We need a five-axis collaborative arm for driving screws. Our customers assemble pumps and control cabinets, can't find people for the screw stations and have no room for fences. The screwdriver spins by itself. The arm has to carry 8 kg, with the load's centre up to 80 mm from the middle of the tool face, and reach 815 mm from the shoulder axis to the last wrist axis. Every joint should do at least 130°/s, and I want screws found again within ±0.05 mm. Base and tool must turn 300° each way. Coolant gets sprayed about, so IP65, and nothing may hang outside to snag. Two people move it between stands, so 21 kg at most.

It bolts to our stands: four M8 on a 132 mm circle, with two 8 mm pins on the same circle. The tool face is ISO 9409-1-50-4-M6, with an eight-pin M8 socket giving 24 V beside it. Our cabinet supplies 48 V DC, and I'd like an average of 250 W or less. Contact with people has to stay within ISO/TS 15066, and the emergency stop is category 1 of IEC 60204-1. If the power dies, the load may sink 10 mm at most, and someone must be able to free a trapped person by hand. People should see from any side whether the arm is live.

Plan for 600 a year. Parts and labour should stay under €7,500. We're a machine builder with a turning and milling shop and three fitters, and I can put €150,000 into tooling.

**Design reasoning**

## What 8 kg asks of each axis

The worst pose is the arm straight out. The tool face stands 93 mm beside the forearm's line, so its centre is √(815² + 93²) = 820 mm from the shoulder axis, and the load's centre can be 900 mm away. The load alone gives 8 × 9.81 × 0.90 = 71 N m. The links add about 43 N m, an estimate until they are weighed.

| Axis | Held at worst | Drive, rated / peak | Brake at the joint |
|---|---|---|---|
| J1 base | no weight, only acceleration | 133 / 204 N m | 252 N m |
| J2 shoulder | 114 N m | 133 / 204 N m | 252 N m |
| J3 elbow | 38 + about 9 = 47 N m | 64 / 107 N m | 121 N m |
| J4 forearm roll | 13.6 + about 0.7 = 14.3 N m | 64 / 107 N m | 121 N m |
| J5 tool | 8 × 9.81 × 0.08 = 6.3 N m | 14 / 36 N m | 30 N m |

Three joint sizes cover this, once J3's motor has a longer core: large at J1 and J2, medium at J3 and J4, small at J5. J4 just misses the small size's 14 N m, so it shares J3's parts.

## Where the two wrist axes go

J1 to J3 place the wrist. Two more axes must point a screwdriver whose own spin is free.

| Layout | Result |
|---|---|
| Pitch and tool turn, both at the forearm's end | A medium drive of about 2.6 kg moves 390 mm outward and adds 10 N m at J2 and J3. J3 then holds 57 N m, far more than its winding bears for long. |
| Roll at the elbow, tool turn across the forearm's end | Only the small joint rides at the end. Chosen. |

The price is that the screwdriver must be held square to J5's axis. Held along it, J5 would only spin it.

The upper arm is 425 mm and the forearm 390 mm, which makes the 815 mm. The forearm's line lies 125 mm beside the upper arm's, back towards J1, so the two tubes pass each other.

## One joint in three sizes

A planetary reducer with 3 arc minutes of play moves the tool by 0.7 mm at 815 mm. That rules it out for ±0.05 mm. Each joint therefore has a strain wave gear of 101:1, a frameless motor, a spring brake and two encoders in one stack. The hat-shaped flexspline is fixed in the housing and the circular spline carries the output flange, which leaves the middle open for wires.

- **Speed:** J1 and J2 at 150°/s turn their motors at 2.62 × 101 = 264 rad/s. At 0.14 N m/A that is 37 V of back EMF, which leaves room under 48 V.
- **Position:** the output encoder has 19 bits. One step at 900 mm is 0.011 mm.
- **Heat:** J2's 1.8 N m load its 53 × 26 mm air gap with just under 16 kPa. The same stress at J3 gives 0.637 N m, or 64 × 0.637 / 0.9 = about 45 N m at the joint for long, an estimate, against 47 N m held.

One 110 mm bore in the large housing centres gear bearing, flexspline and motor housing together.

## Joining finished joints from outside

Three fitters can't build an arm as one long puzzle. Each joint is finished and run in on the bench, then joined to the next link through the 5 mm gap where it turns.

Socket screws would need a key along the axis, where the gear is. Hexagon heads are reached from the side with a flat spanner. They pass keyholes in the output flange, and a twist brings them to the ends of their slots. Sixteen M4 hold about 325 N m by friction, an estimate, against the brake's 252 N m. Parallel keys clock the joint and back the friction up. A rubber ring then closes the gap. Its lip runs on a coated aluminium ring, which expands with the casting that holds it.

## Links that stay stiff

The upper tube is 95 mm across with a 5 mm wall. At 252 N m its body sees 252,000 × 47.5 / 1.44 million = 8.3 MPa, and J2's drilled screw row about 10 MPa, or 30 at the holes' edges, against some 95 MPa in fatigue, so stiffness decides, not strength. Both its ends and the forearm's far end slide over necks on the housings and are held by countersunk screws under rubber bands.

Milled from solid, the base housing would begin as a block of 131 × 118 × 123 mm, or 5.1 kg. Pressure dies for five housings would eat the tooling budget. Gravity dies suit 600 of each, and only seats, mating faces and threads are machined.

## What the main pieces are made of

| Pieces | Material | Process |
|---|---|---|
| Five joint housings | aluminium A356 | gravity die casting, machined, powder coated |
| Base, tool base, tool flange | aluminium 6061-T6 | turned, milled or drilled, polished, plated |
| Upper tube, forearm | aluminium 6061-T6 | turned from thick tube, anodised |
| Output flanges | aluminium 7075-T6 | turned, milled |
| Rotor shafts | 42CrMo4 | turned, hardened, ground |
| Motor housings, bearing plates, encoder carriers | aluminium 6061-T6 | turned, milled |
| Caps | PC-ABS | injection moulded, one tool per size |
| Bands, seam rings | NBR | moulded |
| Base cover, heat plates | aluminium 5052-H32 | laser cut |
| Cable clamps and bars | PA12 | printed from powder, no tool |
| Light ring | polycarbonate | turned from tube |

Gears, bearings, motors, brakes, encoders, seals and connectors are bought.

## Wires through the middle

Four wires (48 V, 0 V, control, earth) run from joint to joint. They pass a 19 mm bore in the large and medium joints and a 12 mm bore in the small one. Plugs pass one by one, so leads arrive crimped and tested. A split grommet and a split clamp keep the twist off the plugs.

## Stopping, and freeing someone

The control cable has separate lines for drives and brakes. In an emergency stop the drives ramp down, the brakes close, and only then does the torque go. If power fails, the brakes close in 30 ms, in which a free load falls ½ × 9.81 × 0.03² = 4.4 mm from rest. Stopping it takes about 4.4 × 114 / (252 − 114) = 3.6 mm more. Each brake has a hand lever under its cap, which needs a sealed button in its side, so that no screw stands between a helper and a trapped person. The button must lie sunk, or an elbow could drop the load. Once open, brakes are chopped from 6 W to 1.5 W each, which saves 22.5 W of the 250 W.

A safety controller in the cabinet has to read both encoders of every joint. It isn't in the model yet, where both share one reading board and one bus. It calls the emergency stop if any part of arm or load moves faster than 0.2 m/s, or if J3 bends past 135°. A failed drive would push on through that stop's ramp, so if a joint isn't slowing 10 ms later, the controller opens the lines for drives and brakes at once. The load and half of the 16 kg that J1 turns make 16 kg. At that speed they carry ½ × 16 × 0.2² = 0.32 J, and a hand may take 0.49 J.

## The tool end

An 8 mm lit band runs all round between tool base and tool flange. Four lugs of the flange carry the load past it, so the plastic ring carries none. A board inside it makes 24 V for the M8 socket.

## Building and servicing it

Joints are built first. The arm then grows from the base: seam screws, joint, keys, seam ring, tube, band. Wires are threaded at each step, and clamps, caps and base cover close last. A cap comes off with four screws and opens the boards, plugs and brake lever.

## Check against the brief

| Target | Verdict |
|---|---|
| 8 kg, centre 80 mm out | J2 met on estimated link masses: 114 of 133 N m. J3 missed, though both are estimates: 47 of about 45 N m for long, so its motor needs a core longer than 17 mm |
| 815 mm reach | Met: 425 + 390 |
| 130°/s | Met by the drives: 150°/s at the slowest joints. Missed under the speed limit: 0.2 m/s are 13°/s at 900 mm, and allow 130°/s only within 88 mm of an axis. The buyer must be asked whether a floor scanner may allow full speed while nobody is near |
| ±0.05 mm | To be tested; 3 K of warming lengthen 815 mm of aluminium by 0.056 mm, so a correction for heat has to be worked out |
| 300° each way at base and tool | Met: 360°; the life of J5's wires over that range is to be tested |
| IP65, nothing outside | Sealing to be tested, as are caps and light ring in the buyer's coolant, which can crack polycarbonate; all wires run inside |
| 21 kg | Met by estimate: 18.8 kg, to be weighed |
| Stand, tool face, M8 socket | Met: four 9 mm and two 8 mm holes on 132 mm; four M6 on 50 mm; eight pins with 24 V. Whether their 0.5 A drives the screwdriver must be asked |
| 48 V; 250 W average | Voltage met; average to be tested |
| ISO/TS 15066 | Full speed would miss it: 8 kg at 2.62 × 0.90 = 2.36 m/s carry 22 J, and no part of the body may take 3 J. The monitored 0.2 m/s leave 0.32 J with the arm's own share, at a cost in cycle time. Missed for a pinned head, which may take only 0.11 J, so the stands must leave no place to pin one; a free head of 4.4 kg gets ½ × 3.45 × 0.2² = 0.07 J. Missed for a pinned hand, which may be pressed with 140 N for long: 0.32 J on its 75 N/mm make √(2 × 75 × 320) = 219 N, so the arm must back off at once. Missed too if J2's drive fails and pushes down: 10 ms at 9.81 × (204 + 114) / 114 = 27 m/s² and 30 ms of fall make 0.2 + 0.27 + 0.29 = 0.76 m/s, or 4.6 J, before the brakes grip. A torque limit outside J2's drive, a faster brake and a lower speed downward have to be worked out. To be tested; contact is sensed from motor current and the two encoders |
| Category 1 stop | Provided for; timing to be tested |
| Sinks 10 mm at most | To be tested: from rest 4.4 mm until the brakes grip, plus about 3.6 mm to stop. At 2.36 m/s an arm that is moving down would go 71 mm in those 30 ms. From the monitored 0.2 m/s the drives, on a buffer in the cabinet, slow it at 9.81 × (204 − 114) / 114 = 7.7 m/s². That takes 0.2² / (2 × 7.7) = 2.6 mm, plus 2 mm if they start 10 ms late. Missed if a wire to the arm breaks on the way down: 6 + 4.4 mm until the brakes grip and about 10 mm to stop make 21 mm. J2's brake must close in 15 ms, which leaves 9 mm |
| Freed by hand | Missed until the caps have their buttons: each brake has a lever, but a cap with four screws must come off first; to be tested, with 114 / 0.90 = 127 N to hold up at the load |
| Visible from any side | The lit band runs all round; brightness in front of the four lugs to be tested |
| 600 a year | Not shown: three fitters with about 1,700 hours a year have 8.5 hours for each arm, and building one has to be timed. Three joint sizes built on the bench help |
| €7,500; €150,000 tooling | Not costed, so prices for bought parts, dies and moulds are needed before release; shared joint sizes, gravity dies and turned links serve both |

Weak spots that stay open:
- J3's and J4's rated 64 N m can't be held for long; a thermistor limits the current. Ten degrees before it does, the arm stops and its brakes close, or the load would sink.
- J5's wires twist over only about 100 mm, so that lead wears if the full range is used all day. Its life has to be worked out from the buyer's cycles, or the twist given more length.
- There are no hard stops. Software and turn counting protect the wires. If they fail, the wires tear, so a stop beyond 300° has to be designed.
- The forearm can't fold fully back, because its end would meet the base housing. So that it can't crush a hand there, the safety controller lets J3 bend 135° at most each way. The joint itself, as in the model, has no stop and turns 360°. The wrist then stays √(425² + 390² − 2 × 425 × 390 × cos 45°) = 314 mm from the shoulder axis. The base housing takes 95 mm of that and the bare tool flange 98 mm, which leaves 121 mm, and a hand needs 100 mm. With a tool on, the controller's limit is tightened until 100 mm are left.

Still missing from the model that follows, and needed before its release:
- sunk buttons beside the brake levers. A lever that they can reach has to be worked out first: J5's rises only 1 mm above its cap's bead, and in every joint the drive board stands out 2 mm further than the lever, in the way of a button that comes down with the cap.
- the safety controller, and a second path for one encoder of each joint. The buyer must be asked whether the cabinet can take it, the timed relay and the buffer.
- a longer motor core at J3, a brake at J2 that closes in 15 ms, a torque limit outside J2's drive, and the stops beyond 300°.

design.py (build123d, millimetres) builds the pieces and their assembly, and ends with product, the parts list, where each made piece names the folder of its shop programs. Its other words: bodies: what moves as one, the first standing still; joins: how the copies of a body hold; joints: a tree, each at 0 in the pose drawn; couples: gears, screws, belts and cables; cables: drawn only; order: each copy with the way it comes from, and how far; show: about six seconds of the product at work; stands: false if it is held, hung or bolted down; mounted: what a wall, door or bench holds; yearly: how many are made in a year; spec: the ratings, loads, sizes and flows of such a product; drives: what moves each axis; tools: tool points with their payload; unit: two parts of one bought reducer or screw. Part 1 of 3:

FILE: design.py
"""Five-axis collaborative arm for screw fastening: 8 kg payload, 815 mm reach.

J1 base, J2 shoulder and J3 elbow place the wrist; J4 rolls the forearm and J5 turns the tool flange across its end.
Every joint is the same stack in one of three sizes. In a joint's own frame z = 0 is the face of its output flange,
+z runs to the cap and +x to the housing's side port.
"""

import functools
import math

from build123d import *


# ---------------------------------------------------------------- links and pose
SHOULDER_HEIGHT, UPPER_ARM, FOREARM, TOOL_REACH = 163, 425, 390, 93
BASE_TURN, SHOULDER_LEAN, ELBOW_BEND, FLANGE_TURN = -45, 44.5, 89.5, -7

# ---------------------------------------------------------------- fits and threads
FIT = 0.02  # a side, off the shaft: turned pilots and bonded seats
SLIP = 0.05  # a side: large pilots and necks in milled seats
TIGHT = 0.005  # a side: k5 bearing seats
TRUE = 0.01  # a side, off the shaft: g6 pilots in bored H7 seats, which keep gear, motor and output encoder on one axis
KEY_PRESS = 0.025  # a side: a link's keyways are this much narrower than its h9 keys, which nothing else keeps in
GRIP = 0.1  # a side: shaft seals and grommets are this much larger than their seats, and a seal's lip smaller than its shaft
EDGE, LEAD_IN = 0.3, 0.5
PITCH = {2: 0.4, 2.5: 0.45, 3: 0.5, 4: 0.7, 6: 1, 8: 1, 16: 1.5}
CLEAR = {2: 2.4, 2.5: 2.9, 3: 3.4, 4: 4.5, 8: 9}
HEAD = {2: 3.8, 2.5: 4.5, 3: 5.5, 4: 7}  # ISO 4762
HEXAGON = {3: (5.5, 2, 6.6), 4: (7, 2.8, 8.4)}  # ISO 4017: across flats, high, and the keyhole that it passes
CAPTIVE = {3: (6, 0.6), 4: (8, 0.8)}  # ISO 10673 type S, the hardened washer that is captive under such a head: across, thick
BUTTON = {2.5: (4.7, 1.3), 3: (5.7, 1.65)}  # ISO 7380: across, high
SUNK_HEAD = 2.24  # ISO 10642: head over thread diameter
KEY = {2: 1.5, 2.5: 2, 3: 2.5, 4: 3}
PILLAR_FLATS = {2: 3.5, 2.5: 4, 3: 5}
TAP_LEAD, RUN_OUT = 2, 3  # pitches of thread past a screw's tip, and of drilled hole under that
BAND_STRETCH, SEAM_STRETCH = 0.015, 0.3  # a band is smaller than its seat by this share, a seam ring by this much a side

# ---------------------------------------------------------------- common to all joints
RIM, SEAM_GAP = 3, 5  # the output flange's bright rim, and the gap that the blue ring closes
SPIGOT, SPLINE_LIP, FLANGE = 3, 1.5, 4  # pilots of the output flange and the circular spline, and the flange under the seam screws
PORT_TAPER, PORT_RING = 2, 13
BEAD, BEAD_HEIGHT, CAP_TILT, CAP_DRAFT = 1.4, 5, 3, 1.5
CAP_WALL, NOTCH_DEPTH = 2.2, 6.5
CAP_ROOT = CAP_WALL / 2  # radius inside the cap, where the notches' walls meet it
CAP_SCREW_ANGLES = (45, 315, 135, 225)  # two beside the port, two at the back
CAP_RIB_ANGLES = (75, 105, 255, 285)
GASKET, GASKET_FITTED, WASHER = 2, 1.35, 0.5  # closed-cell foam under the cap, and sealing washers under its screws
SEAM_RING, SEAM_BODY, LIP_REACH, LIP_PRESS = 3.3, 3.2, 2.6, 0.5  # the seam ring's section, its slanted lip, and how far that is bent back
SLIDE_FACE, SLIDE_WALL, SLIDE_SEAT, SLIDE_PRESS = 1, 1.5, 4.5, 0.04  # the ring in the housing's mouth, on which the lip runs
MOUTH_CONE, SEAL_CONE, BORE_CONE, NOSE_RISE, TRACK_UNDER = 30, 25, 20, 0.9, 0.05  # lead-ins for seals in degrees, and how far a lip's track lies under the seat behind it, within the h11 of DIN 3760
BAND_WIDTH, NECK, NECK_SCREW_AT, SCREW_SINK = 18, 16, 8.5, 0.25
NECK_GUIDE, NECK_STEP, NECK_RING_AT = 11, 0.5, 14  # past the screws a neck steps down, so that its O-ring passes the tube's holes untouched
NECK_CORD, NECK_GROOVE_WIDTH, NECK_GROOVE_DEPTH = 1.5, 2, 1.2
PLATE_SCREW_ANGLES, BRAKE_SCREW_ANGLES, PILLAR_ANGLES = (30, 150, 210, 330), (0, 100, 260), (60, 120, 240, 300)
FLEX_WALL, CLIP, CLIP_GROOVE, SPRING_ROOM, SPRING_PRESS = 0.6, 0.8, 0.9, 1, 0.15
CORD, GROOVE_WIDTH, GROOVE_DEPTH = 1, 1.5, 0.8  # O-rings, squeezed by a fifth in their grooves
PLATE_SPIGOT, PLATE_LIP, WEB, LEAD_NOTCH_DEPTH, OUTPUT_COLLAR = 1.5, 2.5, 1.5, 6, 2
RING_HEIGHT, RING_HUB, TRACK, SET_SCREW = 7, 4, 2, 2.5  # the two encoder rings, and the motor ring's set screw
HUB_SHOULDER, TUBE_FLAT = 1, 0.4  # the output ring's hub rests on its shaft's end, and is clocked by a flat that deep
READER, SENSOR, SENSOR_GAP, CARRIER = 1, 0.6, 0.4, 2  # reading board, and the plate that carries the output shaft's rear bearing
BOARD, SHORT_PILLAR, HEAT_PLATE, PAD = 1.6, 5, 1.5, 4.5
GROMMET_R, GROMMET_LIP, LUG, LUG_HEIGHT = 7.5, 1, 0.5, 4
CLAMP_FOOT, CLAMP_HEIGHT, CLAMP_WIDTH, CLAMP_DEPTH, CLAMP_ANVIL = 2.5, 5.5, 24, 5.7, 11.5  # the split cable clamp on the heat plate
CLAMP_SCREW, CLAMP_SCREW_Y, CLAMP_PAD_R, CLINCH_HOLE = 3, -6.5, 3.5, 4.2
BAR_WALL, BAR_BACK_R, BAR_EAR, BAR_EAR_OUT, BAR_SQUEEZE = 1.8, 34, 2, 0.5, 0.2  # its bar, whose grooves are that much shallower than the wires
BAR_SCREW, BAR_SCREW_LENGTH, BAR_SCREW_HEAD, BAR_SCREW_Y = 2.2, 6.5, (4.2, 1.8), 9.8
RELEASE_ANGLE = 198  # the brake's hand lever stands at the back, where the cap is deepest
# A lead's wires over their ETFE insulation: 48 V, 0 V, control cable, earth
HEAVY_LEAD = 2.7, 2.7, 2.5, 2.1  # 2.5 mm2, four cores of 0.14 mm2, 1.5 mm2
LIGHT_LEAD = 2.1, 2.1, 2.5, 1.5  # 1.5 mm2, four cores of 0.14 mm2, 0.75 mm2
TOOL_LEAD = 1.3, 1.3, 1.5, 1.3  # 0.5 mm2, the bus pair, 0.5 mm2


def land(inner, outer):
    """Where the face of a ball bearing's outer ring begins."""
    return outer - (outer - inner) / 3


class Size:
    """One joint size: its named sizes, and the heights in its stack that follow from them."""

    def __init__(self, **sizes):
        vars(self).update(sizes)
        self.lip_face = RIM + SEAM_GAP
        self.mouth = self.lip_face + SLIDE_FACE
        self.inside_r = self.r - self.wall
        self.ring_seat_r = self.r - SEAM_RING
        self.ring_groove_r = self.ring_seat_r + GROOVE_WIDTH / 2
        self.seam_r = (self.pilot_r + self.gear_r) / 2
        self.keyhole = HEXAGON[self.bolt][2]
        self.slide_seat_r = self.gear_r + SLIDE_WALL
        self.slide_ring_z = self.mouth + SLIDE_SEAT - 1.5
        self.neck_seal_r = self.neck_r - NECK_STEP
        self.track_r = self.journal_r - TRACK_UNDER
        self.cam_flat_r = self.nose_r + 0.15
        self.face_ring_r = self.r - 2
        self.spline_top = self.hub + self.spline_h
        self.roller_top = self.spline_top + self.roller_h
        self.brim_top = self.roller_top + self.brim
        self.shelf = self.brim_top + self.motor_flange
        self.shelf_top = self.shelf + self.shelf_h
        self.cam_z, self.cam_top = self.hub + 2.8, self.spline_top - 0.2
        self.nose_seal_z = self.hub - self.nose_seal[1]
        self.floor = self.brim_top + 3
        self.front_bearing_z = self.floor - self.bearing[1]
        self.land_r = land(self.journal_r, self.bearing[0])
        self.spring_z = self.front_bearing_z - SPRING_ROOM
        self.motor_seal_z = self.spring_z - WEB - self.motor_seal[1]
        self.stator_z = self.floor + 1
        self.stator_top = self.stator_z + self.stator_h
        self.core_z, self.core_top = self.stator_z + self.end_turns, self.stator_top - self.end_turns
        self.motor_top = self.stator_top + 2.5 - self.coil_recess
        self.plate_z = self.motor_top - PLATE_SPIGOT
        self.rear_bearing_z = self.plate_z + PLATE_LIP
        self.plate_top = self.rear_bearing_z + self.bearing[1]
        self.journal_end = self.plate_top + CLIP_GROOVE + 1.5
        self.brake_top = self.plate_top + self.brake_h
        self.ring_z = self.brake_top + 1
        self.ring_top = self.ring_z + RING_HEIGHT
        self.reader_z = self.ring_top + SENSOR_GAP + SENSOR
        self.carrier_z = self.reader_z + READER
        self.shaft_bearing_z = self.carrier_z + 0.3
        self.shaft_top = self.shaft_bearing_z + self.shaft_bearing[2]
        self.tube_top = self.shaft_top - HUB_SHOULDER
        self.ring_screw_z = self.ring_z + RING_HUB / 2
        self.board_z = self.carrier_z + CARRIER + SHORT_PILLAR
        self.board_top = self.board_z + BOARD
        self.heat_plate_z = self.board_top + SHORT_PILLAR
        self.heat_plate_top = self.heat_plate_z + HEAT_PLATE
        self.pillar_r = (self.stator_r + self.motor_r) / 2
        self.brake_screw_r = self.brake_r - self.screw - 0.5
        self.strip = self.pillar_r / 2 + self.screw + 1
        self.clamp_x, self.clamp_top = self.wire_r - 1.5, self.heat_plate_top + CLAMP_FOOT
        self.clamp_screw = self.strip - 4.5, CLAMP_SCREW_Y
        self.rim_z = self.port_z + self.seam - BEAD_HEIGHT / 2 - GASKET_FITTED
        self.notch_z = self.port_z + self.top - NOTCH_DEPTH
        self.cap_pillar_top = self.notch_z - CAP_WALL
        self.sleeve_r = self.r - self.band


# Rotor shaft, bearings, encoder, pillars and plugs that the large and the medium joint have in common
WIDE_BORE = dict(
    cable_r=9.5, tube_r=11, tube_seat_r=11.5, shaft_bore_r=11.75, nose_r=13, cam_r=13.5, track_rise=1, seat_r=14, flat_r=13.2, clip_depth=0.7,
    journal_r=15, magnet_seat_r=16.5, bearing=(21, 7), bearing_name="6806", nose_seal=(17, 4), motor_seal=(20, 4), tracks=(18, 23.5),
    shaft_bearing=(15, 18.5, 4), shaft_bearing_name="6706", hub=7, screw=3, cap_screw=3, brake_h=13, wall=4, wire=2, board_bore_r=6.5,
    plug=(5.4, 11), plug_amps=20, link_pitch=5, plug_y=8.5, control_y=17.5, phase_pitch=3.5, lead_notch=12, spring_strip=0.3, spring_free=2.5)

LARGE = Size(
    name="Large", r=59, port_z=69, port=72, blend=12, seam=44, slope=21, top=73, cap_edge=7, cap_screw_r=51, band=2,
    # the inside
    gear_size=25, gear_r=55, gear_bolt_r=51, bolt=4, bolts=12, pilot_r=45, spline_r=42.5, spline_pilot_r=42, spline_bolt_r=38.5, spline_bolts=16,
    seam_places=18, seam_start=-5.5, twist=9, key_angles=(0, 160), seam_key=(4, 8),
    teeth_r=31.75, race_r=44, spline_h=12, roller_h=19, brim=3, motor_flange=5, shelf_h=9, gear_screw=35, spline_screw=30, seam_screw=12,
    motor_r=44, motor_hub_r=25, stator_r=38, magnet_r=26.5, stator_h=34, end_turns=4, coil_recess=4,
    brake_r=37.5, board_r=45, wire_r=49.5, plug_x=34, side_plug=(32, 17),
    cap_pillars=(12, 40), neck_r=53.5, neck_screws=12, neck_screw=10, rib_angles=(120, 150, 210, 240), plate_screw=14, brake_screw=18, o_rings=(66, 91), bore_lead=HEAVY_LEAD,
    rated=133, peak=204, motor_nm=(1.8, 3.6), nm_per_amp=0.14, brake_nm=2.5, amps=20, outlet_fuse=15,
    grams=dict(spline=210, flex=110, cam=140, inner=390, outer=460, stator=470, magnet=260, brake=300, disc=22, spring=0.6), **WIDE_BORE)

MEDIUM = Size(
    name="Medium", r=48, port_z=64, port=61, blend=12, seam=39, slope=20, top=69, cap_edge=6, cap_screw_r=40.5, band=1.5,
    # the inside
    gear_size=20, gear_r=45, gear_bolt_r=42, bolt=3, bolts=12, pilot_r=37, spline_r=35, spline_pilot_r=34, spline_bolt_r=31, spline_bolts=16,
    seam_places=18, seam_start=-5.5, twist=9, key_angles=(0, 160), seam_key=(3, 6),
    teeth_r=25.4, race_r=35.5, spline_h=10, roller_h=17, brim=2.5, motor_flange=4.5, shelf_h=7, gear_screw=30, spline_screw=25, seam_screw=10,
    motor_r=36, motor_hub_r=23.5, stator_r=30, magnet_r=19.5, stator_h=26, end_turns=4.5, coil_recess=0,
    brake_r=28, board_r=37, wire_r=40.5, plug_x=27.5, side_plug=(27, 14.5),
    cap_pillars=(15, 40), neck_r=43.5, neck_screws=12, neck_screw=8, rib_angles=(120, 150, 210, 240), plate_screw=14, brake_screw=18, o_rings=(53, 74), bore_lead=LIGHT_LEAD,
    rated=64, peak=107, motor_nm=(0.9, 2), nm_per_amp=0.09, brake_nm=1.2, amps=15, outlet_fuse=8,
    grams=dict(spline=130, flex=70, cam=65, inner=240, outer=300, stator=245, magnet=44, brake=150, disc=14, spring=0.6), **WIDE_BORE)

SMALL = Size(
    name="Small", r=38, port_z=50, port=48, blend=10, seam=32.5, slope=18, top=58, cap_edge=6, cap_screw_r=31.5, band=1.5,
    # the inside
    gear_size=14, gear_r=35, gear_bolt_r=32, bolt=3, bolts=8, pilot_r=27, spline_r=25, spline_pilot_r=24.5, spline_bolt_r=22, spline_bolts=8,
    seam_places=8, seam_start=-23.5, twist=12, key_angles=(7,), seam_key=(3, 6),
    teeth_r=17.8, race_r=26.2, spline_h=8, roller_h=14, brim=2, motor_flange=3, shelf_h=7, gear_screw=25, spline_screw=22, seam_screw=10,
    motor_r=29, motor_hub_r=16, stator_r=25, magnet_r=15, stator_h=18, end_turns=4, coil_recess=0,
    brake_r=22, board_r=30, wire_r=32.2, plug_x=22.3, side_plug=(21.5, 11.5),
    cap_pillars=(15, 30), neck_r=34, neck_screws=8, neck_screw=8, rib_angles=(), plate_screw=10, brake_screw=14, o_rings=(37, 55), bore_lead=TOOL_LEAD,
    cable_r=6, tube_r=7, tube_seat_r=7.5, shaft_bore_r=7.3, nose_r=8.5, cam_r=9, track_rise=0.6, seat_r=9.5, flat_r=8.7, clip_depth=0.5,
    journal_r=10, magnet_seat_r=11.2, bearing=(13.5, 4), bearing_name="6704", nose_seal=(11.5, 3), motor_seal=(13, 4), tracks=(12.5, 17.5),
    shaft_bearing=(10, 13.5, 4), shaft_bearing_name="6704", hub=6, screw=2, cap_screw=2.5, brake_h=11, wall=3.5, wire=1.5, board_bore_r=5,
    plug=(4.3, 8), plug_amps=10, link_pitch=3, plug_y=5.75, control_y=13.5, phase_pitch=2.5, lead_notch=9, spring_strip=0.2, spring_free=2,
    rated=14, peak=36, motor_nm=(0.27, 0.6), nm_per_amp=0.09, brake_nm=0.3, amps=8, outlet_fuse=1,
    grams=dict(spline=55, flex=40, cam=24, inner=118, outer=172, stator=115, magnet=22, brake=85, disc=7, spring=0.13))

GEAR_RATIO = 101  # 200 teeth held, 202 driven
SIGNAL_PLUG = (4.3, 7)  # deep, high
THERMISTOR_PINS = 3  # the motor plug is this much longer on its +y side
SOCKET_PLUG = (5.4, 3.6, 5)  # long, deep, high: it passes the core of the tool socket's thread

# ---------------------------------------------------------------- base
BASE_HEIGHT = SHOULDER_HEIGHT - LARGE.port_z
FOOT_R, FOOT_BOLT_R, FOOT_BOLT = 75, 66, 8
FOOT_FLARE = ((29, 38), (61, 50))  # height and radius of the flare's two bends
POCKET_Z, POCKET_R, POCKET_NOSE, POCKET_FLARE = 25, 66.2, 7, 42
WASHER_SEAT, WASHER_ROOM = 17, 2  # undercut in each pocket for an ISO 7089 M8 washer
BASE_ROOM_R, FOOT_PIN, FOOT_PIN_DEPTH = 51, 8, 10
COVER_R, COVER, COVER_RECESS, COVER_RING_R, COVER_SCREW_R, COVER_SCREWS = 60, 2, 4.5, 53, 56.5, 8
INLET_Z, INLET_FACE, INLET_SEAT, INLET_THREAD, INLET_TAIL = 15, 73.5, 21, 16, 18  # supply and bus connector at the back

# ---------------------------------------------------------------- tubes
UPPER_TUBE = UPPER_ARM - LARGE.port - MEDIUM.port
UPPER_R, UPPER_FLARE = 47.5, ((27, 9), (44, 22))
FORE_TUBE = FOREARM - MEDIUM.port_z - SMALL.port
FORE_R, FORE_FLARE = 37.5, ((15, 10), (33, 28))
UPPER_BORE_R, FORE_BORE_R = 42.5, 33

# ---------------------------------------------------------------- tool unit, in J5's frame
TOOL_FACE = SMALL.port_z - TOOL_REACH
LIGHT_Z, LIGHT_WIDTH, TOOL_CHAMFER = -10.5, 8, 1.5
TOOL_BACK = LIGHT_Z - LIGHT_WIDTH
# ISO 9409-1-50-4-M6
ISO_PILOT_R, ISO_PILOT, ISO_RECESS_R, ISO_RECESS, ISO_BOLT_R, ISO_BOLT, ISO_PIN, ISO_DEPTH = 31.5, 7, 15.75, 6.5, 25, 6, 6, 7.5
LUG_R, LUG_BORE_R, LUG_START, WINDOW, LUG_SCREW_Z = 35, 28, 45, 30, -3.3
TOOL_DOWEL, TOOL_DOWEL_LENGTH, TOOL_DOWEL_ANGLE, TOOL_DOWEL_DEPTH = 3, 8, 55, 4  # clocks the tool flange and carries J5's torque
LIGHT_GASKET, LIGHT_GASKET_FITTED = 1.5, 1.2  # translucent, so that they glow with the ring
TOOL_ROOM_R, TOOL_ROOM_Z, TOOL_BASE_RECESS = 20, -31.5, -6.7
TOOL_BOARD_R, TOOL_BOARD_Z, TOOL_PILLAR_R, TOOL_PLUG_X = 26, -14, 17, 11
TOOL_PILLAR_ANGLES = (50, 130, 270)
OUTLET_Z, OUTLET_FACE, OUTLET_FLAT, OUTLET_THREAD, OUTLET_TAIL = -26.5, 36.5, 12, 8, 17


# ================================================================ helpers
def polar(radius, angle):
    return radius * math.cos(math.radians(angle)), radius * math.sin(math.radians(angle))


def at_angles(radius, angles):
    return [polar(radius, angle) for angle in angles]


def spaced(count, start=0):
    return [start + 360 * k / count for k in range(count)]


def gear_holes(j):
    return at_angles(j.gear_bolt_r, spaced(j.bolts, 180 / j.bolts))


def spline_holes(j):
    """The circular spline's holes in a hat-type strain wave set of that size."""
    return at_angles(j.spline_bolt_r, spaced(j.spline_bolts))


def seam_angles(j):
    """A key takes the place of a screw that would stand beside it. Two keys are not quite opposite, so that the seam goes together one way only."""
    return [angle for angle in spaced(j.seam_places, j.seam_start) if all(abs(angle - key) > j.twist for key in j.key_angles)]


def seam_holes(j):
    return at_angles(j.seam_r, seam_angles(j))


def key_places(j):
    """The middle of each key, in the parting face; its length lies along the radius."""
    return [Rot(0, 0, angle) * Pos(j.seam_r, 0) for angle in j.key_angles]


def key_sketch(j, play=0, press=0):
    width, length = j.seam_key
    with BuildSketch() as sketch:
        SlotOverall(length + 2 * play, width + 2 * (play - press))
    return sketch.sketch


def cone(rise, angle):
    """Length of a lead-in."""
    return rise / math.tan(math.radians(angle))


def tapped(thread, engaged):
    return engaged + TAP_LEAD * PITCH[thread]


def seam_thread(j):
    return tapped(j.bolt, j.seam_screw - FLANGE - CAPTIVE[j.bolt][1])


def drilled(thread, depth):
    return depth + RUN_OUT * PITCH[thread]


def cap_seats(j):
    """Where the four cap pillars stand in the housing."""
    return [(*polar(j.cap_screw_r, angle), j.cap_pillar_top - j.cap_pillars[k // 2]) for k, angle in enumerate(CAP_SCREW_ANGLES)]


def level(z):
    return Plane.XY.offset(z)


def from_below(points, z):
    return [Pos(x, y, z) * Rot(180, 0, 0) for x, y in points]


def from_above(points, z):
    return [Pos(x, y, z) for x, y in points]


def round_about(radius, count, z):
    """Places on a cylinder, each looking outward."""
    return [Rot(0, 0, angle) * sideways(radius, z) for angle in spaced(count, 180 / count)]


def port_plane(j, out=0):
    return Plane((j.port + out, 0, j.port_z), x_dir=(0, 0, 1), z_dir=(1, 0, 0))


def rim_plane(j, lift=0):
    cos, sin = polar(1, j.slope)
    return Plane((0, 0, j.rim_z + lift), x_dir=(cos, 0, sin), z_dir=(-sin, 0, cos))


def rim_oval(j, radius):
    """The slanted section of a cylinder of that radius."""
    return radius / math.cos(math.radians(j.slope)), radius


def half_section(outline):
    """A sketch through (r, z) corners; a third number is the corner's chamfer, or its radius if negative."""
    with BuildSketch(Plane.XZ) as sketch:
        Polygon(*[corner[:2] for corner in outline], align=None)
        for r, z, size in (corner for corner in outline if len(corner) > 2):
            corner = sketch.vertices().sort_by_distance((r, z, 0))[0]
            chamfer(corner, size) if size > 0 else fillet(corner, -size)
    return sketch.sketch


def ring_outline(inner, outer, z0, z1, edge=EDGE):
    return [(inner, z0, edge), (outer, z0, edge), (outer, z1, edge), (inner, z1, edge)]


def bore(places, diameter, depth):
    with Locations(*places):
        Cylinder(diameter / 2, depth, align=(Align.CENTER, Align.CENTER, Align.MAX), mode=Mode.SUBTRACT)


def tap(places, thread, depth):
    bore(places, thread, depth)
    bore(places, thread - PITCH[thread], drilled(thread, depth))


def ream(places, diameter, depth):
    bore(places, diameter, depth)
    bore(places, diameter - 0.2, depth + 1)


def seam_face(j, face):
    """In the link that carries a joint's output flange: holes for the seam screws, and keyways whose flanks grip the DIN 6885 keys."""
    tap([face * place for place in from_above(seam_holes(j), 0)], j.bolt, seam_thread(j))
    for place in key_places(j):
        extrude(key_sketch(j, press=KEY_PRESS).moved(face * place), j.seam_key[0] / 2, both=True, mode=Mode.SUBTRACT)


def sideways(radius, z):
    """A place on +x that looks outward."""
    return Pos(radius, 0, z) * Rot(0, 90, 0)


def disc(radius, z0, z1, mode=Mode.ADD):
    with Locations((0, 0, (z0 + z1) / 2)):
        Cylinder(radius, z1 - z0, mode=mode)


def d_bore(radius, flat, z0, z1):
    """A hole with a flat."""
    with BuildSketch(level(z0)) as sketch:
        Circle(radius)
        with Locations((flat + FIT, 0)):
            Rectangle(radius, 2 * radius, align=(Align.MIN, Align.CENTER), mode=Mode.SUBTRACT)
    extrude(sketch.sketch, z1 - z0, mode=Mode.SUBTRACT)


def shaft_flat(flat, z0, z1):
    with Locations((flat, 0, z0)):
        Box(flat, 2 * flat, z1 - z0, align=(Align.MIN, Align.CENTER, Align.MIN), mode=Mode.SUBTRACT)


def ring_groove(radius, floor, z, width):
    """Corners of a groove about z in a round face."""
    return [(radius, z - width / 2), (floor, z - width / 2), (floor, z + width / 2), (radius, z + width / 2)]


def seal_groove(radius, z, way):
    """A face groove for an O-ring, sunk from z along way."""
    inner, outer, floor = radius - GROOVE_WIDTH / 2, radius + GROOVE_WIDTH / 2, z + GROOVE_DEPTH * way
    revolve(half_section([(inner, z), (outer, z), (outer, floor), (inner, floor)]), Axis.Z, mode=Mode.SUBTRACT)


def turned(outline):
    with BuildPart() as part:
        revolve(half_section(outline), Axis.Z)
    return part.part


# ================================================================ housings
CAST_STOCK, DIE_DRAFT, SEAT_CUTTER = 1, 2, 8


def pillar_seat_thread(j):
    return tapped(j.cap_screw, 2 * j.cap_screw)


def seat_places(j):
    """Centres of the spot faces on which the cap pillars stand."""
    return [(*polar(j.inside_r - 0.6 - SEAT_CUTTER / 2, angle), seat[2]) for angle, seat in zip(CAP_SCREW_ANGLES, cap_seats(j))]


@functools.cache
def housing_tee(j):
    """Barrel and port, blended, and longer than the housing at all three ends."""
    with BuildPart() as tee:
        with Locations((0, 0, j.port_z)):
            Cylinder(j.r, 4 * j.r, rotation=(0, 0, 180))
        with Locations(port_plane(j)):
            Cone(j.r - PORT_TAPER - 0.1, j.r + PORT_TAPER - 0.1, 2 * j.port)
        fillet([edge for edge in tee.edges() if edge.geom_type not in (GeomType.LINE, GeomType.CIRCLE)], j.blend)
    return tee.part


@functools.cache
def housing_room(j, necked, beyond=12):
    """The cored inside, which runs out through the three mouths."""
    with BuildPart() as chamber:
        with BuildSketch(port_plane(j, -j.port)):
            Circle(j.inside_r - PORT_TAPER - 0.5)
            with Locations((j.shelf_top - j.port_z + 1, 0)):
                Rectangle(2 * j.r, 2 * j.r, align=(Align.MAX, Align.CENTER), mode=Mode.SUBTRACT)
        extrude(amount=j.port - PORT_RING + 5 * necked)
        fillet(chamber.faces().sort_by(Axis.X)[-1].edges().filter_by(GeomType.CIRCLE), 2)
    with BuildPart() as room:
        with Locations(port_plane(j, -j.port)):
            Cylinder(j.pilot_r - CAST_STOCK, j.port + NECK * necked + beyond, align=(Align.CENTER, Align.CENTER, Align.MIN))
        disc(j.r + 0.5, 0, j.shelf_top, Mode.SUBTRACT)
        add(chamber.part)
        crown = j.rim_z + j.r * math.tan(math.radians(j.slope)) + beyond
        revolve(half_section([
            (0, j.mouth - beyond), (j.gear_r - CAST_STOCK, j.mouth - beyond), (j.gear_r - CAST_STOCK, j.shelf - CAST_STOCK, -2),
            (j.motor_r - CAST_STOCK, j.shelf - CAST_STOCK), (j.motor_r - CAST_STOCK, j.shelf_top), (j.inside_r, j.shelf_top, -1),
            (j.inside_r, crown), (0, crown)]), Axis.Z)
        # bosses for the cap pillars
        boss = 2.5 * j.cap_screw
        for angle, seat in zip(CAP_SCREW_ANGLES, cap_seats(j)):
            with BuildSketch(level(seat[2] + CAST_STOCK)):
                with Locations(Rot(0, 0, angle) * Pos(j.cap_screw_r + 2.5, 0)):
                    SlotCenterToCenter(5, boss)
            extrude(amount=-4 * j.cap_screw + 0.5 - CAST_STOCK, mode=Mode.SUBTRACT)
        # ribs between shelf and wall
        for angle in j.rib_angles:
            with BuildSketch(Plane.XZ.rotated((0, 0, angle))):
                Polygon((j.motor_r + 2, j.shelf_top - 1), (j.inside_r + 1, j.shelf_top - 1), (j.inside_r + 1, j.port_z + 18), (j.inside_r - 3, j.port_z + 15), align=None)
            extrude(amount=1.5, both=True, mode=Mode.SUBTRACT)
    return room.part


def neck_holes(j):
    return [port_plane(j).location * place for place in round_about(j.neck_r, j.neck_screws, NECK_SCREW_AT)]


def neck_outline(j):
    """Its O-ring lies inboard of the tube's screws."""
    guide, nose = j.neck_r - SLIP, j.neck_seal_r - SLIP
    groove = ring_groove(nose, j.neck_seal_r - NECK_GROOVE_DEPTH, NECK_RING_AT, NECK_GROOVE_WIDTH)
    return [(0, 0), (guide, 0), (guide, NECK_GUIDE), (nose, NECK_GUIDE), *groove, (nose, NECK, EDGE), (0, NECK)]


def make_housing(j, necked):
    """Tee housing. Its port is a neck for a tube, or else a screw ring for the next joint's output flange."""
    with BuildPart() as housing:
        add(housing_tee(j))
        split(bisect_by=level(j.mouth), keep=Keep.TOP)
        split(bisect_by=port_plane(j), keep=Keep.BOTTOM)
        split(bisect_by=rim_plane(j), keep=Keep.BOTTOM)
        if necked:
            add(turned(neck_outline(j)).moved(port_plane(j).location))
        add(housing_room(j, necked), mode=Mode.SUBTRACT)
        # the slide ring's seat, and behind it one seat that centres motor housing, flexspline and roller bearing
        step = j.mouth + SLIDE_SEAT
        revolve(half_section([
            (0, j.mouth), (j.slide_seat_r + EDGE, j.mouth), (j.slide_seat_r, j.mouth + cone(EDGE, MOUTH_CONE)), (j.slide_seat_r, step),
            (j.gear_r + EDGE, step), (j.gear_r, step + EDGE), (j.gear_r, j.shelf), (j.motor_r + 0.3, j.shelf),
            (j.motor_r + 0.3, j.shelf_top + 0.5), (0, j.shelf_top + 0.5)]), Axis.Z, mode=Mode.SUBTRACT)
        bore(from_below(gear_holes(j), j.shelf), j.bolt, j.shelf_h + 1)
        bore([Pos(x, y, z + 10) for x, y, z in seat_places(j)], SEAT_CUTTER, 10)
        tap([Pos(*seat) for seat in cap_seats(j)], j.cap_screw, pillar_seat_thread(j))
        if necked:
            bore(neck_holes(j), j.bolt, j.neck_r - j.pilot_r + CAST_STOCK + 0.5)
        else:
            pilot = [(0, 0), (j.pilot_r + LEAD_IN, 0), (j.pilot_r, -LEAD_IN), (j.pilot_r, -PORT_RING + 2), (0, -PORT_RING + 2)]
            add(turned(pilot).moved(port_plane(j).location), mode=Mode.SUBTRACT)
            seam_face(j, port_plane(j).location)
    return housing.part


# ================================================================ caps, rings and bands
def cap_lift(j):
    return GASKET_FITTED / math.cos(math.radians(j.slope))


def cap_dome(j, inset):
    """The cap's drafted wall under its tilted, round-edged top, that far inside the skin."""
    foot, height = j.rim_z - j.r / 2 - 4, j.top + 10
    radius = j.r + 0.4 - inset
    with BuildPart() as dome:
        with Locations((0, 0, foot)):
            Cone(radius, radius - height * math.tan(math.radians(CAP_DRAFT)), height, align=(Align.CENTER, Align.CENTER, Align.MIN))
        split(bisect_by=Plane(Pos(0, 0, j.port_z + j.top - inset) * Rot(0, -CAP_TILT, 0)), keep=Keep.BOTTOM)
        fillet(dome.faces().sort_by(Axis.Z)[-1].edges(), j.cap_edge - inset)
    return dome.part


def cap_notches(j, wall):
    """The four screw notches, open to the outside, with that much wall round them."""
    with BuildPart() as notches:
        with BuildSketch(level(j.notch_z - wall)):
            with PolarLocations(j.cap_screw_r + 6, len(CAP_SCREW_ANGLES), CAP_SCREW_ANGLES[0]):
                SlotCenterToCenter(12, BUTTON[j.cap_screw][0] + 0.7 + 1.6 * wall)
        extrude(amount=2 * NOTCH_DEPTH + wall, taper=-2)
    return notches.part


@functools.cache
def cap_skin(j):
    lift = cap_lift(j)
    with BuildPart() as skin:
        add(cap_dome(j, 0))
        split(bisect_by=rim_plane(j, lift + 1), keep=Keep.TOP)
        for share, out in ((0, BEAD), (0.5, BEAD - 0.1), (0.8, BEAD - 0.8), (1, -1.8)):
            with BuildSketch(rim_plane(j, lift + share * BEAD_HEIGHT)):
                Ellipse(*rim_oval(j, j.r + out))
        loft(ruled=True)
        add(cap_notches(j, 0), mode=Mode.SUBTRACT)
    return skin.part


@functools.cache
def cap_spigot(j):
    """What the tips of the ribs keep of this centres the cap in the housing."""
    with BuildPart() as spigot:
        for lift, play in ((cap_lift(j), 0.4), (-2.5, 0.9)):
            with BuildSketch(rim_plane(j, lift)):
                Ellipse(*rim_oval(j, j.inside_r - play))
        loft(ruled=True)
    return spigot.part


@functools.cache
def cap_room(j):
    with BuildPart() as room:
        add(cap_dome(j, CAP_WALL))
        add(cap_notches(j, CAP_WALL), mode=Mode.SUBTRACT)
        fillet([edge for edge in room.edges(Select.NEW) if edge.center().Z > j.cap_pillar_top + 0.01], CAP_ROOT)
        for angle in CAP_RIB_ANGLES:
            for z, thick, deep in ((j.rim_z - 10, 0.9, 2.2), (j.port_z + j.top, 1.8, 3.2)):
                with BuildSketch(level(z)):
                    with Locations(Rot(0, 0, angle) * Pos(j.inside_r - deep, 0)):
                        Rectangle(12, thick, align=(Align.MIN, Align.CENTER))
            loft(mode=Mode.SUBTRACT)
        with Locations(*from_above(at_angles(j.cap_screw_r, CAP_SCREW_ANGLES), j.notch_z)):
            Cylinder(CLEAR[j.cap_screw] / 2, CAP_WALL + 1, align=(Align.CENTER, Align.CENTER, Align.MAX))
    return room.part


def make_cap(j):
    with BuildPart() as cap:
        add(cap_skin(j))
        add(cap_spigot(j))
        add(cap_room(j), mode=Mode.SUBTRACT)
    return cap.part


def gasket_ovals(j):
    return rim_oval(j, j.r + 0.6), rim_oval(j, j.inside_r + 0.2)


def make_cap_gasket(j):
    outer, inner = gasket_ovals(j)
    with BuildPart() as gasket:
        with BuildSketch():
            Ellipse(*outer)
            Ellipse(*inner, mode=Mode.SUBTRACT)
        extrude(amount=GASKET)
    return gasket.part


def slide_ring_outline(j):
    """PTFE-coated aluminium, which grows and shrinks with the casting: its press fit holds 4 N m or more against the lip's 0.3, hot or cold, and an O-ring seals behind it."""
    inner, collar, top = j.gear_r - 0.1, j.slide_seat_r + SLIDE_PRESS, j.mouth + SLIDE_SEAT - 0.1
    groove = ring_groove(collar, j.slide_seat_r - GROOVE_DEPTH, j.slide_ring_z, GROOVE_WIDTH)
    return [(inner, j.lip_face, EDGE), (j.r, j.lip_face, 0.2), (j.r, j.mouth), (collar, j.mouth), *groove, (collar, top, EDGE), (inner, top)]


def make_slide_ring(j):
    return turned(slide_ring_outline(j))


# Both rubber rings are stretched onto their seats; they are drawn as moulded, with bore and lip inside what they press on
def make_seam_ring(j):
    """It turns with the output flange. Its thin lip slants outward, so that spray presses it shut, and bears on the slide ring with under 15 N."""
    inner, root, tip = j.ring_seat_r - SEAM_STRETCH, RIM + SEAM_BODY, j.lip_face + LIP_PRESS
    outer, reach, bead, foot = inner + SEAM_RING, inner + LIP_REACH, inner + GROOVE_WIDTH - 0.2, RIM - GROOVE_DEPTH
    return turned([
        (inner, foot), (bead, foot), (bead, RIM), (outer, RIM), (outer, root, EDGE),
        (inner + 0.9, root), (reach, tip - 0.9), (reach, tip - 0.2), (reach - 0.3, tip), (inner, root + 0.4)])


def make_band(j):
    inner = j.sleeve_r * (1 - BAND_STRETCH)
    return turned([(inner, 0), (j.r, 0), (j.r, BAND_WIDTH), (inner, BAND_WIDTH)])


# ================================================================ made pieces of a joint, all hidden but the output flange's rim
def output_flange_outline(j):
    relief = j.nose_seal_z - 1
    return [
        (j.tube_seat_r, -SPIGOT, EDGE), (j.pilot_r - SLIP, -SPIGOT, LEAD_IN), (j.pilot_r - SLIP, 0), (j.r, 0, EDGE), (j.r, RIM, EDGE),
        (j.ring_seat_r, RIM), (j.ring_seat_r, FLANGE, 0.2), (j.pilot_r, FLANGE), (j.pilot_r, j.hub + SPLINE_LIP, EDGE),
        (j.spline_r, j.hub + SPLINE_LIP, EDGE), (j.spline_r, j.hub), (j.nose_seal[0], j.hub, LEAD_IN), (j.nose_seal[0], j.nose_seal_z),
        (j.nose_r + 1, j.nose_seal_z), (j.nose_r + 1, relief), (j.tube_seat_r, relief)]


def key_channel(j):
    return j.seam_key[0] + 1


def make_output_flange(j):
    with BuildPart() as flange:
        revolve(half_section(output_flange_outline(j)), Axis.Z)
        bore(from_above(spline_holes(j), j.hub), CLEAR[j.bolt], j.hub + SPIGOT)
        seal_groove(j.face_ring_r, 0, 1)
        seal_groove(j.ring_groove_r, RIM, -1)  # for the seam ring's bead, which seals all round, under the keyway
        with BuildSketch():  # keyholes: heads and washers pass, and a twist brings the screws to the ends of their slots
            for angle in seam_angles(j):
                SlotArc(Edge.make_circle(j.seam_r, start_angle=angle, end_angle=angle + j.twist), CLEAR[j.bolt])
                with Locations(polar(j.seam_r, angle + j.twist)):
                    Circle(j.keyhole / 2)
        extrude(amount=FLANGE, mode=Mode.SUBTRACT)
        for place in key_places(j):  # a keyway right through, and a channel that leads the key to it from outside
            extrude(key_sketch(j, TRUE).moved(place), FLANGE, mode=Mode.SUBTRACT)
            with BuildSketch(level(RIM)):
                with Locations(place * Pos(j.r - j.seam_r, 0)):
                    SlotCenterToCenter(2 * (j.r - j.seam_r), key_channel(j))
            extrude(amount=FLANGE - RIM, mode=Mode.SUBTRACT)
    return flange.part


def output_shaft_outline(j):  # keeps the wires off the rotor and carries the output encoder ring
    back, seat_top, tube = -SPIGOT - OUTPUT_COLLAR, j.nose_seal_z - 1, j.tube_r - TRUE
    return [
        (j.cable_r, back, LEAD_IN), (j.tube_seat_r + 2, back, EDGE), (j.tube_seat_r + 2, -SPIGOT), (j.tube_seat_r - FIT, -SPIGOT),
        (j.tube_seat_r - FIT, seat_top - 1), (tube, seat_top), (tube, j.tube_top, 0.2), (j.cable_r, j.tube_top, 0.2)]


def tube_flat(j):
    """Radius, from and to of the flat that clocks the output encoder ring."""
    return j.tube_r - TUBE_FLAT, j.ring_top - TRACK - 0.5, j.tube_top


def make_output_shaft(j):
    with BuildPart() as shaft:
        revolve(half_section(output_shaft_outline(j)), Axis.Z)
        shaft_flat(*tube_flat(j))
    return shaft.part


def motor_housing_outline(j):
    bearing_r, seal_r, seal_top = j.bearing[0], j.motor_seal[0], j.motor_seal_z + j.motor_seal[1]
    return [
        (seal_r, j.motor_seal_z, LEAD_IN), (j.motor_hub_r, j.motor_seal_z, LEAD_IN), (j.motor_hub_r, j.brim_top), (j.gear_r - TRUE, j.brim_top, EDGE),
        (j.gear_r - TRUE, j.shelf, LEAD_IN), (j.motor_r, j.shelf), (j.motor_r, j.motor_top, EDGE), (j.stator_r, j.motor_top, EDGE), (j.stator_r, j.core_z),
        (j.stator_r - 1.5, j.core_z), (j.stator_r - 1.5, j.floor), (bearing_r, j.floor, EDGE), (bearing_r, j.spring_z), (j.land_r, j.spring_z),
        (j.land_r, seal_top), (seal_r, seal_top)]


def plate_thread(j):
    return tapped(j.screw, j.plate_screw - (j.plate_top - j.motor_top))


def gear_screw_ways(j, z, depth):
    bore(from_above(gear_holes(j), z), CLEAR[j.bolt], depth)


def make_motor_housing(j):
    with BuildPart() as housing:
        revolve(half_section(motor_housing_outline(j)), Axis.Z)
        gear_screw_ways(j, j.shelf, j.motor_flange)
        tap(from_above(at_angles(j.pillar_r, PLATE_SCREW_ANGLES), j.motor_top), j.screw, plate_thread(j))
        with Locations((-j.pillar_r, 0, j.motor_top)):  # way out for the motor leads
            Box(j.motor_r / 2, j.lead_notch, 2 * LEAD_NOTCH_DEPTH, mode=Mode.SUBTRACT)
    return housing.part


def rotor_lands(j):
    """Outlines of the ground faces: the nose seal's track, the wave generator's seat, the motor seal's track with the front bearing's seat, and the seats of rear bearing and brake disc."""
    # Each track begins with a cone for the lip, and lies under the seat behind it, so that neither the cam nor the bearing touches it on its way.
    front, step, cam, journal, seat = j.nose_seal_z - 0.6, j.hub + 0.3, j.cam_r - FIT, j.journal_r + TIGHT, j.seat_r - FIT
    return (
        [(j.nose_r - NOSE_RISE, front), (j.nose_r, front + cone(NOSE_RISE, SEAL_CONE)), (j.nose_r, step)], [(cam, step), (cam, j.cam_top)],
        [(j.track_r - j.track_rise, j.cam_top), (j.track_r, j.cam_top + cone(j.track_rise, SEAL_CONE)), (j.track_r, j.spring_z - 0.5), (journal, j.spring_z), (journal, j.floor)],
        [(journal, j.rear_bearing_z), (journal, j.journal_end)], [(seat, j.journal_end), (seat, j.ring_z + RING_HUB)])


def rotor_grooves(j):
    """Radius, from and to of the grooves for the retaining rings: before the wave generator, and behind the rear bearing."""
    return (j.cam_r - j.clip_depth, j.cam_z - CLIP_GROOVE, j.cam_z), (j.journal_r - j.clip_depth, j.plate_top, j.plate_top + CLIP_GROOVE)


def rotor_shaft_outline(j):
    nose, cam, track, journal, seat = rotor_lands(j)
    front_groove, rear_groove = (ring_groove(land[0][0], floor, (z0 + z1) / 2, CLIP_GROOVE) for land, (floor, z0, z1) in zip((cam, journal), rotor_grooves(j)))
    collar = j.magnet_seat_r + 1.5
    return [
        (j.shaft_bore_r, nose[0][1]), *nose, (*cam[0], 0.1), *front_groove, cam[1], *track, (j.magnet_seat_r, j.floor),
        (j.magnet_seat_r, j.core_z - 3), (collar, j.core_z - 3, EDGE), (collar, j.core_z, EDGE), (j.magnet_seat_r - FIT, j.core_z),
        (j.magnet_seat_r - FIT, j.rear_bearing_z, EDGE), journal[0], *rear_groove, (*journal[1], 0.2), seat[0], (*seat[1], 0.2), (j.shaft_bore_r, seat[1][1], 0.2)]


def rotor_flats(j):
    """Radius, from and to: under the wave generator, and under brake disc and encoder ring."""
    return (j.cam_flat_r, j.hub + 0.3, j.cam_top), (j.flat_r, j.brake_top - 6, j.ring_z + RING_HUB)


def make_rotor_shaft(j):
    with BuildPart() as shaft:
        revolve(half_section(rotor_shaft_outline(j)), Axis.Z)
        for flat in rotor_flats(j):
            shaft_flat(*flat)
    return shaft.part


def bearing_plate_outline(j):  # its lip and the brake shut the rear bearing in, which takes the wave generator's thrust both ways
    return [
        (j.land_r, j.plate_z, EDGE), (j.stator_r - FIT, j.plate_z, LEAD_IN), (j.stator_r - FIT, j.motor_top), (j.motor_r, j.motor_top, EDGE),
        (j.motor_r, j.plate_top, EDGE), (j.bearing[0], j.plate_top, EDGE), (j.bearing[0], j.rear_bearing_z), (j.land_r, j.rear_bearing_z)]


def coil_groove(j):
    """Inside, outside and floor of the groove in which a long stator's rear end turns lie, round the bearing and 1 mm clear."""
    return j.magnet_r + 1, j.stator_r - 1.5, j.plate_z + j.coil_recess


def plate_notch(j):
    """Floor and corner radius of the notch in which the motor's leads lie while the cartridge passes the housing's shelf."""
    inner, outer, _ = coil_groove(j)
    return -(inner + outer) / 2 if j.coil_recess else 1 - j.stator_r, 3.5


def make_bearing_plate(j):
    height, (floor, corner) = j.plate_top - j.plate_z, plate_notch(j)
    with BuildPart() as plate:
        revolve(half_section(bearing_plate_outline(j)), Axis.Z)
        if j.coil_recess:
            inner, outer, top = coil_groove(j)
            revolve(half_section([(inner, j.plate_z), (outer, j.plate_z), (outer, top), (inner, top)]), Axis.Z, mode=Mode.SUBTRACT)
        bore(from_above(at_angles(j.pillar_r, PLATE_SCREW_ANGLES), j.plate_top), CLEAR[j.screw], height)
        bore(from_above(at_angles(j.pillar_r, PILLAR_ANGLES) + at_angles(j.brake_screw_r, BRAKE_SCREW_ANGLES), j.plate_top), j.screw, height)
        with BuildSketch(level(j.plate_z)):
            with Locations((floor, 0)):
                RectangleRounded(j.motor_r, j.lead_notch, corner, align=(Align.MAX, Align.CENTER))
        extrude(amount=height, mode=Mode.SUBTRACT)
    return plate.part


def carrier_outline(j):  # holds the output shaft's rear bearing, and with it the encoder ring, true to the reading board under it
    inner, outer, _ = j.shaft_bearing
    lip, boss, plate, top = land(inner, outer), outer + 1.5, j.carrier_z + CARRIER, j.shaft_top + 0.5
    return [
        (outer - TIGHT, j.carrier_z, EDGE), (j.board_r, j.carrier_z, EDGE), (j.board_r, plate, EDGE), (boss, plate), (boss, top, EDGE),
        (lip, top, 0.2), (lip, j.shaft_top), (outer - TIGHT, j.shaft_top)]


def make_encoder_carrier(j):
    with BuildPart() as carrier:
        revolve(half_section(carrier_outline(j)), Axis.Z)
        with Locations((0, 0, j.carrier_z)):
            Box(2 * j.strip, 3 * j.board_r, j.board_r, mode=Mode.INTERSECT)
        bore(from_above(at_angles(j.pillar_r, PILLAR_ANGLES), j.carrier_z + CARRIER), CLEAR[j.screw], CARRIER)
    return carrier.part


def board_notches(j):
    """Centres and radius of the notches that clear the housing's bosses."""
    radius = j.cap_screw + 2
    return [place for place in at_angles(j.cap_screw_r, CAP_SCREW_ANGLES) if j.cap_screw_r - radius < j.board_r - 0.5], radius


def board_hole(j):
    return j.screw + 0.2


def make_drive_board(j):
    notches, radius = board_notches(j)
    with BuildPart() as board:
        disc(j.board_r, 0, BOARD)
        disc(j.board_bore_r, 0, BOARD, Mode.SUBTRACT)
        bore(from_above(at_angles(j.pillar_r, PILLAR_ANGLES), BOARD), board_hole(j), BOARD)
        if notches:
            bore(from_above(notches, BOARD), 2 * radius, BOARD)
    return board.part


def strip_sketch(j, bore_r, hole):
    """A plate between the four pillars that leaves the plugs free on both sides."""
    with BuildSketch() as sketch:
        Circle(j.board_r)
        Rectangle(2 * j.strip, 3 * j.board_r, mode=Mode.INTERSECT)
        fillet(sketch.vertices(), 2)
        Circle(bore_r, mode=Mode.SUBTRACT)
        with Locations(*at_angles(j.pillar_r, PILLAR_ANGLES)):
            Circle(hole / 2, mode=Mode.SUBTRACT)
    return sketch.sketch


def make_heat_plate(j):
    with BuildPart() as plate:
        extrude(strip_sketch(j, GROMMET_R, CLEAR[j.screw]), HEAT_PLATE)
        bore(from_above([j.clamp_screw], HEAT_PLATE), CLINCH_HOLE, HEAT_PLATE)
    return plate.part


# The split clamp holds the lead that comes in by the port, so that the next joint's twist doesn't reach the plugs. It lies above the boards, and needs only the cap off.
def clamp_face(j):
    """The middle of the anvil, against which the bar presses the four wires."""
    return Pos(j.clamp_x, 0, j.clamp_top - CLAMP_HEIGHT / 2)


def bar_screw_places():
    return [Pos(0, side * BAR_SCREW_Y) * sideways(BAR_EAR_OUT, 0) for side in (1, -1)]

def make_cable_clamp(j):
    """The anvil stands on an arm that passes between the link plugs; a heel on the heat plate's edge keeps it from turning."""
    arm, back, heel = j.plug_y - link_length(j) / 2 - 0.3, j.clamp_x - CLAMP_DEPTH, 1.5
    span, corner = arm + CLAMP_PAD_R - CLAMP_SCREW_Y, (Align.MIN, Align.MAX)
    with BuildPart() as clamp:
        with BuildSketch(level(j.clamp_top)):
            with Locations((back, 0)):
                Rectangle(CLAMP_DEPTH, CLAMP_ANVIL, align=(Align.MIN, Align.CENTER))
                Rectangle(CLAMP_DEPTH + BAR_EAR_OUT - BAR_EAR, CLAMP_WIDTH, align=(Align.MIN, Align.CENTER))
            with Locations((j.strip, arm)):
                Rectangle(back - j.strip, 2 * arm, align=corner)
                Rectangle(heel, span, align=corner)
        extrude(amount=-CLAMP_HEIGHT)
        with BuildSketch(level(j.clamp_top)):
            with Locations((j.clamp_screw[0], arm)):
                Rectangle(j.strip - j.clamp_screw[0], span, align=corner)
            with Locations(j.clamp_screw):
                Circle(CLAMP_PAD_R)
        extrude(amount=-CLAMP_FOOT)
        fillet(clamp.faces().sort_by(Axis.X)[-1].edges().filter_by(Axis.Y), LEAD_IN)
        bore(from_above([j.clamp_screw], j.clamp_top), CLEAR[CLAMP_SCREW], CLAMP_FOOT)
        bore([clamp_face(j) * place for place in bar_screw_places()], 0.8 * BAR_SCREW, CLAMP_DEPTH + BAR_EAR)
    return clamp.part


def make_clamp_bar(lead):
    """A groove for each wire of that lead. Two screws draw its ears down on the clamp; its back follows the housing's wall."""
    back, head = max(lead) - BAR_SQUEEZE + BAR_WALL, BAR_SCREW_HEAD[0] + 0.4
    with BuildPart() as bar:
        with BuildSketch():
            with Locations((back - BAR_BACK_R, 0)):
                Circle(BAR_BACK_R)
            with Locations((BAR_EAR_OUT - BAR_EAR, 0)):
                Rectangle(2 * back, CLAMP_WIDTH, align=(Align.MIN, Align.CENTER), mode=Mode.INTERSECT)
            Rectangle(2 * BAR_EAR, CLAMP_ANVIL + 0.4, align=(Align.MAX, Align.CENTER), mode=Mode.SUBTRACT)
            Rectangle(2 * (min(lead) - 2 * BAR_SQUEEZE), CLAMP_ANVIL + 0.4, mode=Mode.SUBTRACT)
            for k, wire in enumerate(lead):
                with Locations((wire / 2 - BAR_SQUEEZE, -lane(lead, k))):
                    Circle(wire / 2, mode=Mode.SUBTRACT)
            with Locations(*[(BAR_EAR_OUT, side * BAR_SCREW_Y) for side in (1, -1)]):
                Rectangle(back, head, align=(Align.MIN, Align.CENTER), mode=Mode.SUBTRACT)
        extrude(amount=CLAMP_HEIGHT / 2, both=True)
        bore(bar_screw_places(), BAR_SCREW + 0.2, BAR_EAR)
    return bar.part


# ================================================================ base, tubes and tool unit
def base_outline():
    (low, low_radius), (high, high_radius) = FOOT_FLARE
    return [
        (COVER_R + 0.3, 0, EDGE), (FOOT_R, 0, 1), (FOOT_R, low, -low_radius), (LARGE.r, high, -high_radius), (LARGE.r, BASE_HEIGHT, EDGE),
        (LARGE.pilot_r, BASE_HEIGHT, LEAD_IN), (LARGE.pilot_r, BASE_HEIGHT - PORT_RING - 1), (BASE_ROOM_R, BASE_HEIGHT - PORT_RING - 1),
        (BASE_ROOM_R, COVER_RECESS, EDGE), (COVER_R + 0.3, COVER_RECESS)]


def pocket_outline():
    """A bolt pocket on +x, seen from above: mouth, the two ends of its round nose, mouth."""
    nose = Vector(POCKET_R, 0) + Vector(*polar(POCKET_NOSE, 90 + POCKET_FLARE))
    mouth = nose + Vector(*polar(24, POCKET_FLARE))
    return [(mouth.X, mouth.Y), (nose.X, nose.Y), (nose.X, -nose.Y), (mouth.X, -mouth.Y)]


def cover_holes():
    return at_angles(COVER_SCREW_R, spaced(COVER_SCREWS, 180 / COVER_SCREWS))


INLET = Pos(0, INLET_FACE, INLET_Z) * Rot(-90, 0, 0)
COVER_THREAD = tapped(3, 8 - COVER)


def make_base():
    mouth, nose, other_nose, other_mouth = pocket_outline()
    with BuildSketch() as pocket:
        with BuildLine():
            Polyline(other_nose, other_mouth, mouth, nose)
            ThreePointArc(nose, (POCKET_R - POCKET_NOSE, 0), other_nose)
        make_face()
    with BuildPart() as base:
        revolve(half_section(base_outline()), Axis.Z)
        with BuildSketch(level(POCKET_Z)):
            with PolarLocations(0, 4, 45):
                add(pocket.sketch)
        extrude(amount=BASE_HEIGHT, mode=Mode.SUBTRACT)
        chamfer(base.edges().filter_by_position(Axis.Z, POCKET_Z, POCKET_Z).sort_by(SortBy.LENGTH)[-4:], EDGE)  # the floors' outer edges
        bore(from_above(at_angles(FOOT_BOLT_R, spaced(4, 45)), POCKET_Z), CLEAR[FOOT_BOLT], POCKET_Z)
        bore(from_below(at_angles(FOOT_BOLT_R, spaced(4, 45)), POCKET_Z), WASHER_SEAT, WASHER_ROOM)
        ream(from_below(at_angles(FOOT_BOLT_R, spaced(2)), 0), FOOT_PIN, FOOT_PIN_DEPTH)  # locating holes
        tap(from_below(cover_holes(), COVER_RECESS), 3, COVER_THREAD)
        seal_groove(COVER_RING_R, COVER_RECESS, 1)
        seam_face(LARGE, Pos(0, 0, BASE_HEIGHT))
        bore([INLET * Pos(0, 0, 3)], INLET_SEAT, 3)
        bore([INLET], INLET_THREAD, INLET_FACE - BASE_ROOM_R + 2)
    return base.part


def make_base_cover():
    with BuildPart() as cover:
        disc(COVER_R, 0, COVER)
        bore(from_above(cover_holes(), COVER), CLEAR[3], COVER)
    return cover.part


def sleeve_bore(j):
    """From a tube's end inward: past the screw holes a cone leads to the bore on which the neck's O-ring seals."""
    start = NECK_GUIDE + 0.2
    return [(j.neck_r, 0, LEAD_IN), (j.neck_r, start), (j.neck_seal_r, start + cone(NECK_STEP, BORE_CONE))]


def sleeve_end(j, length, outer, bore_r):
    """The end of a tube that goes over a housing's neck, under the band."""
    return [
        (outer, length - BAND_WIDTH, 0.2), (j.sleeve_r, length - BAND_WIDTH), (j.sleeve_r, length, EDGE), *[(r, length - z, *edge) for r, z, *edge in sleeve_bore(j)],
        (j.neck_seal_r, length - NECK - 1), (bore_r, length - NECK - 2)]


def upper_tube_outline():
    (low, low_radius), (high, high_radius) = UPPER_FLARE
    return [
        *sleeve_bore(LARGE)[::-1], (LARGE.sleeve_r, 0, EDGE), (LARGE.sleeve_r, BAND_WIDTH), (LARGE.r, BAND_WIDTH, EDGE), (LARGE.r, low, -low_radius),
        (UPPER_R, high, -high_radius), *sleeve_end(MEDIUM, UPPER_TUBE, UPPER_R, UPPER_BORE_R), (UPPER_BORE_R, high - 3), (LARGE.neck_seal_r, low - 2)]


def forearm_outline():
    (low, low_radius), (high, high_radius) = FORE_FLARE
    return [
        (MEDIUM.pilot_r, 0, LEAD_IN), (MEDIUM.r, 0, EDGE), (MEDIUM.r, low, -low_radius), (FORE_R, high, -high_radius),
        *sleeve_end(SMALL, FORE_TUBE, FORE_R, FORE_BORE_R), (FORE_BORE_R, high - 3), (MEDIUM.pilot_r, low + 5)]


def sleeve_screws(j, z):
    return round_about(j.sleeve_r - SCREW_SINK, j.neck_screws, z)


def countersink(j, places):
    head, hole, through = SUNK_HEAD * j.bolt / 2, CLEAR[j.bolt] / 2, j.neck_r - j.sleeve_r - 1
    cutter = turned([(0, through), (hole, through), (hole, hole - head), (head + 1, 1), (0, 1)])
    with Locations(*places):
        add(cutter, mode=Mode.SUBTRACT)


def make_upper_tube():
    with BuildPart() as tube:
        revolve(half_section(upper_tube_outline()), Axis.Z)
        countersink(LARGE, sleeve_screws(LARGE, NECK_SCREW_AT))
        countersink(MEDIUM, sleeve_screws(MEDIUM, UPPER_TUBE - NECK_SCREW_AT))
    return tube.part


FOREARM_FACE = Rot(180, 0, 0)


def make_forearm():
    with BuildPart() as tube:
        revolve(half_section(forearm_outline()), Axis.Z)
        seam_face(MEDIUM, FOREARM_FACE)
        countersink(SMALL, sleeve_screws(SMALL, FORE_TUBE - NECK_SCREW_AT))
    return tube.part


def lug_holes():
    return at_angles((LUG_R + LUG_BORE_R) / 2, spaced(4, LUG_START))


def tool_dowel():
    return at_angles((LUG_R + LUG_BORE_R) / 2, [TOOL_DOWEL_ANGLE])


def tool_pillar_holes():
    return at_angles(TOOL_PILLAR_R, TOOL_PILLAR_ANGLES)
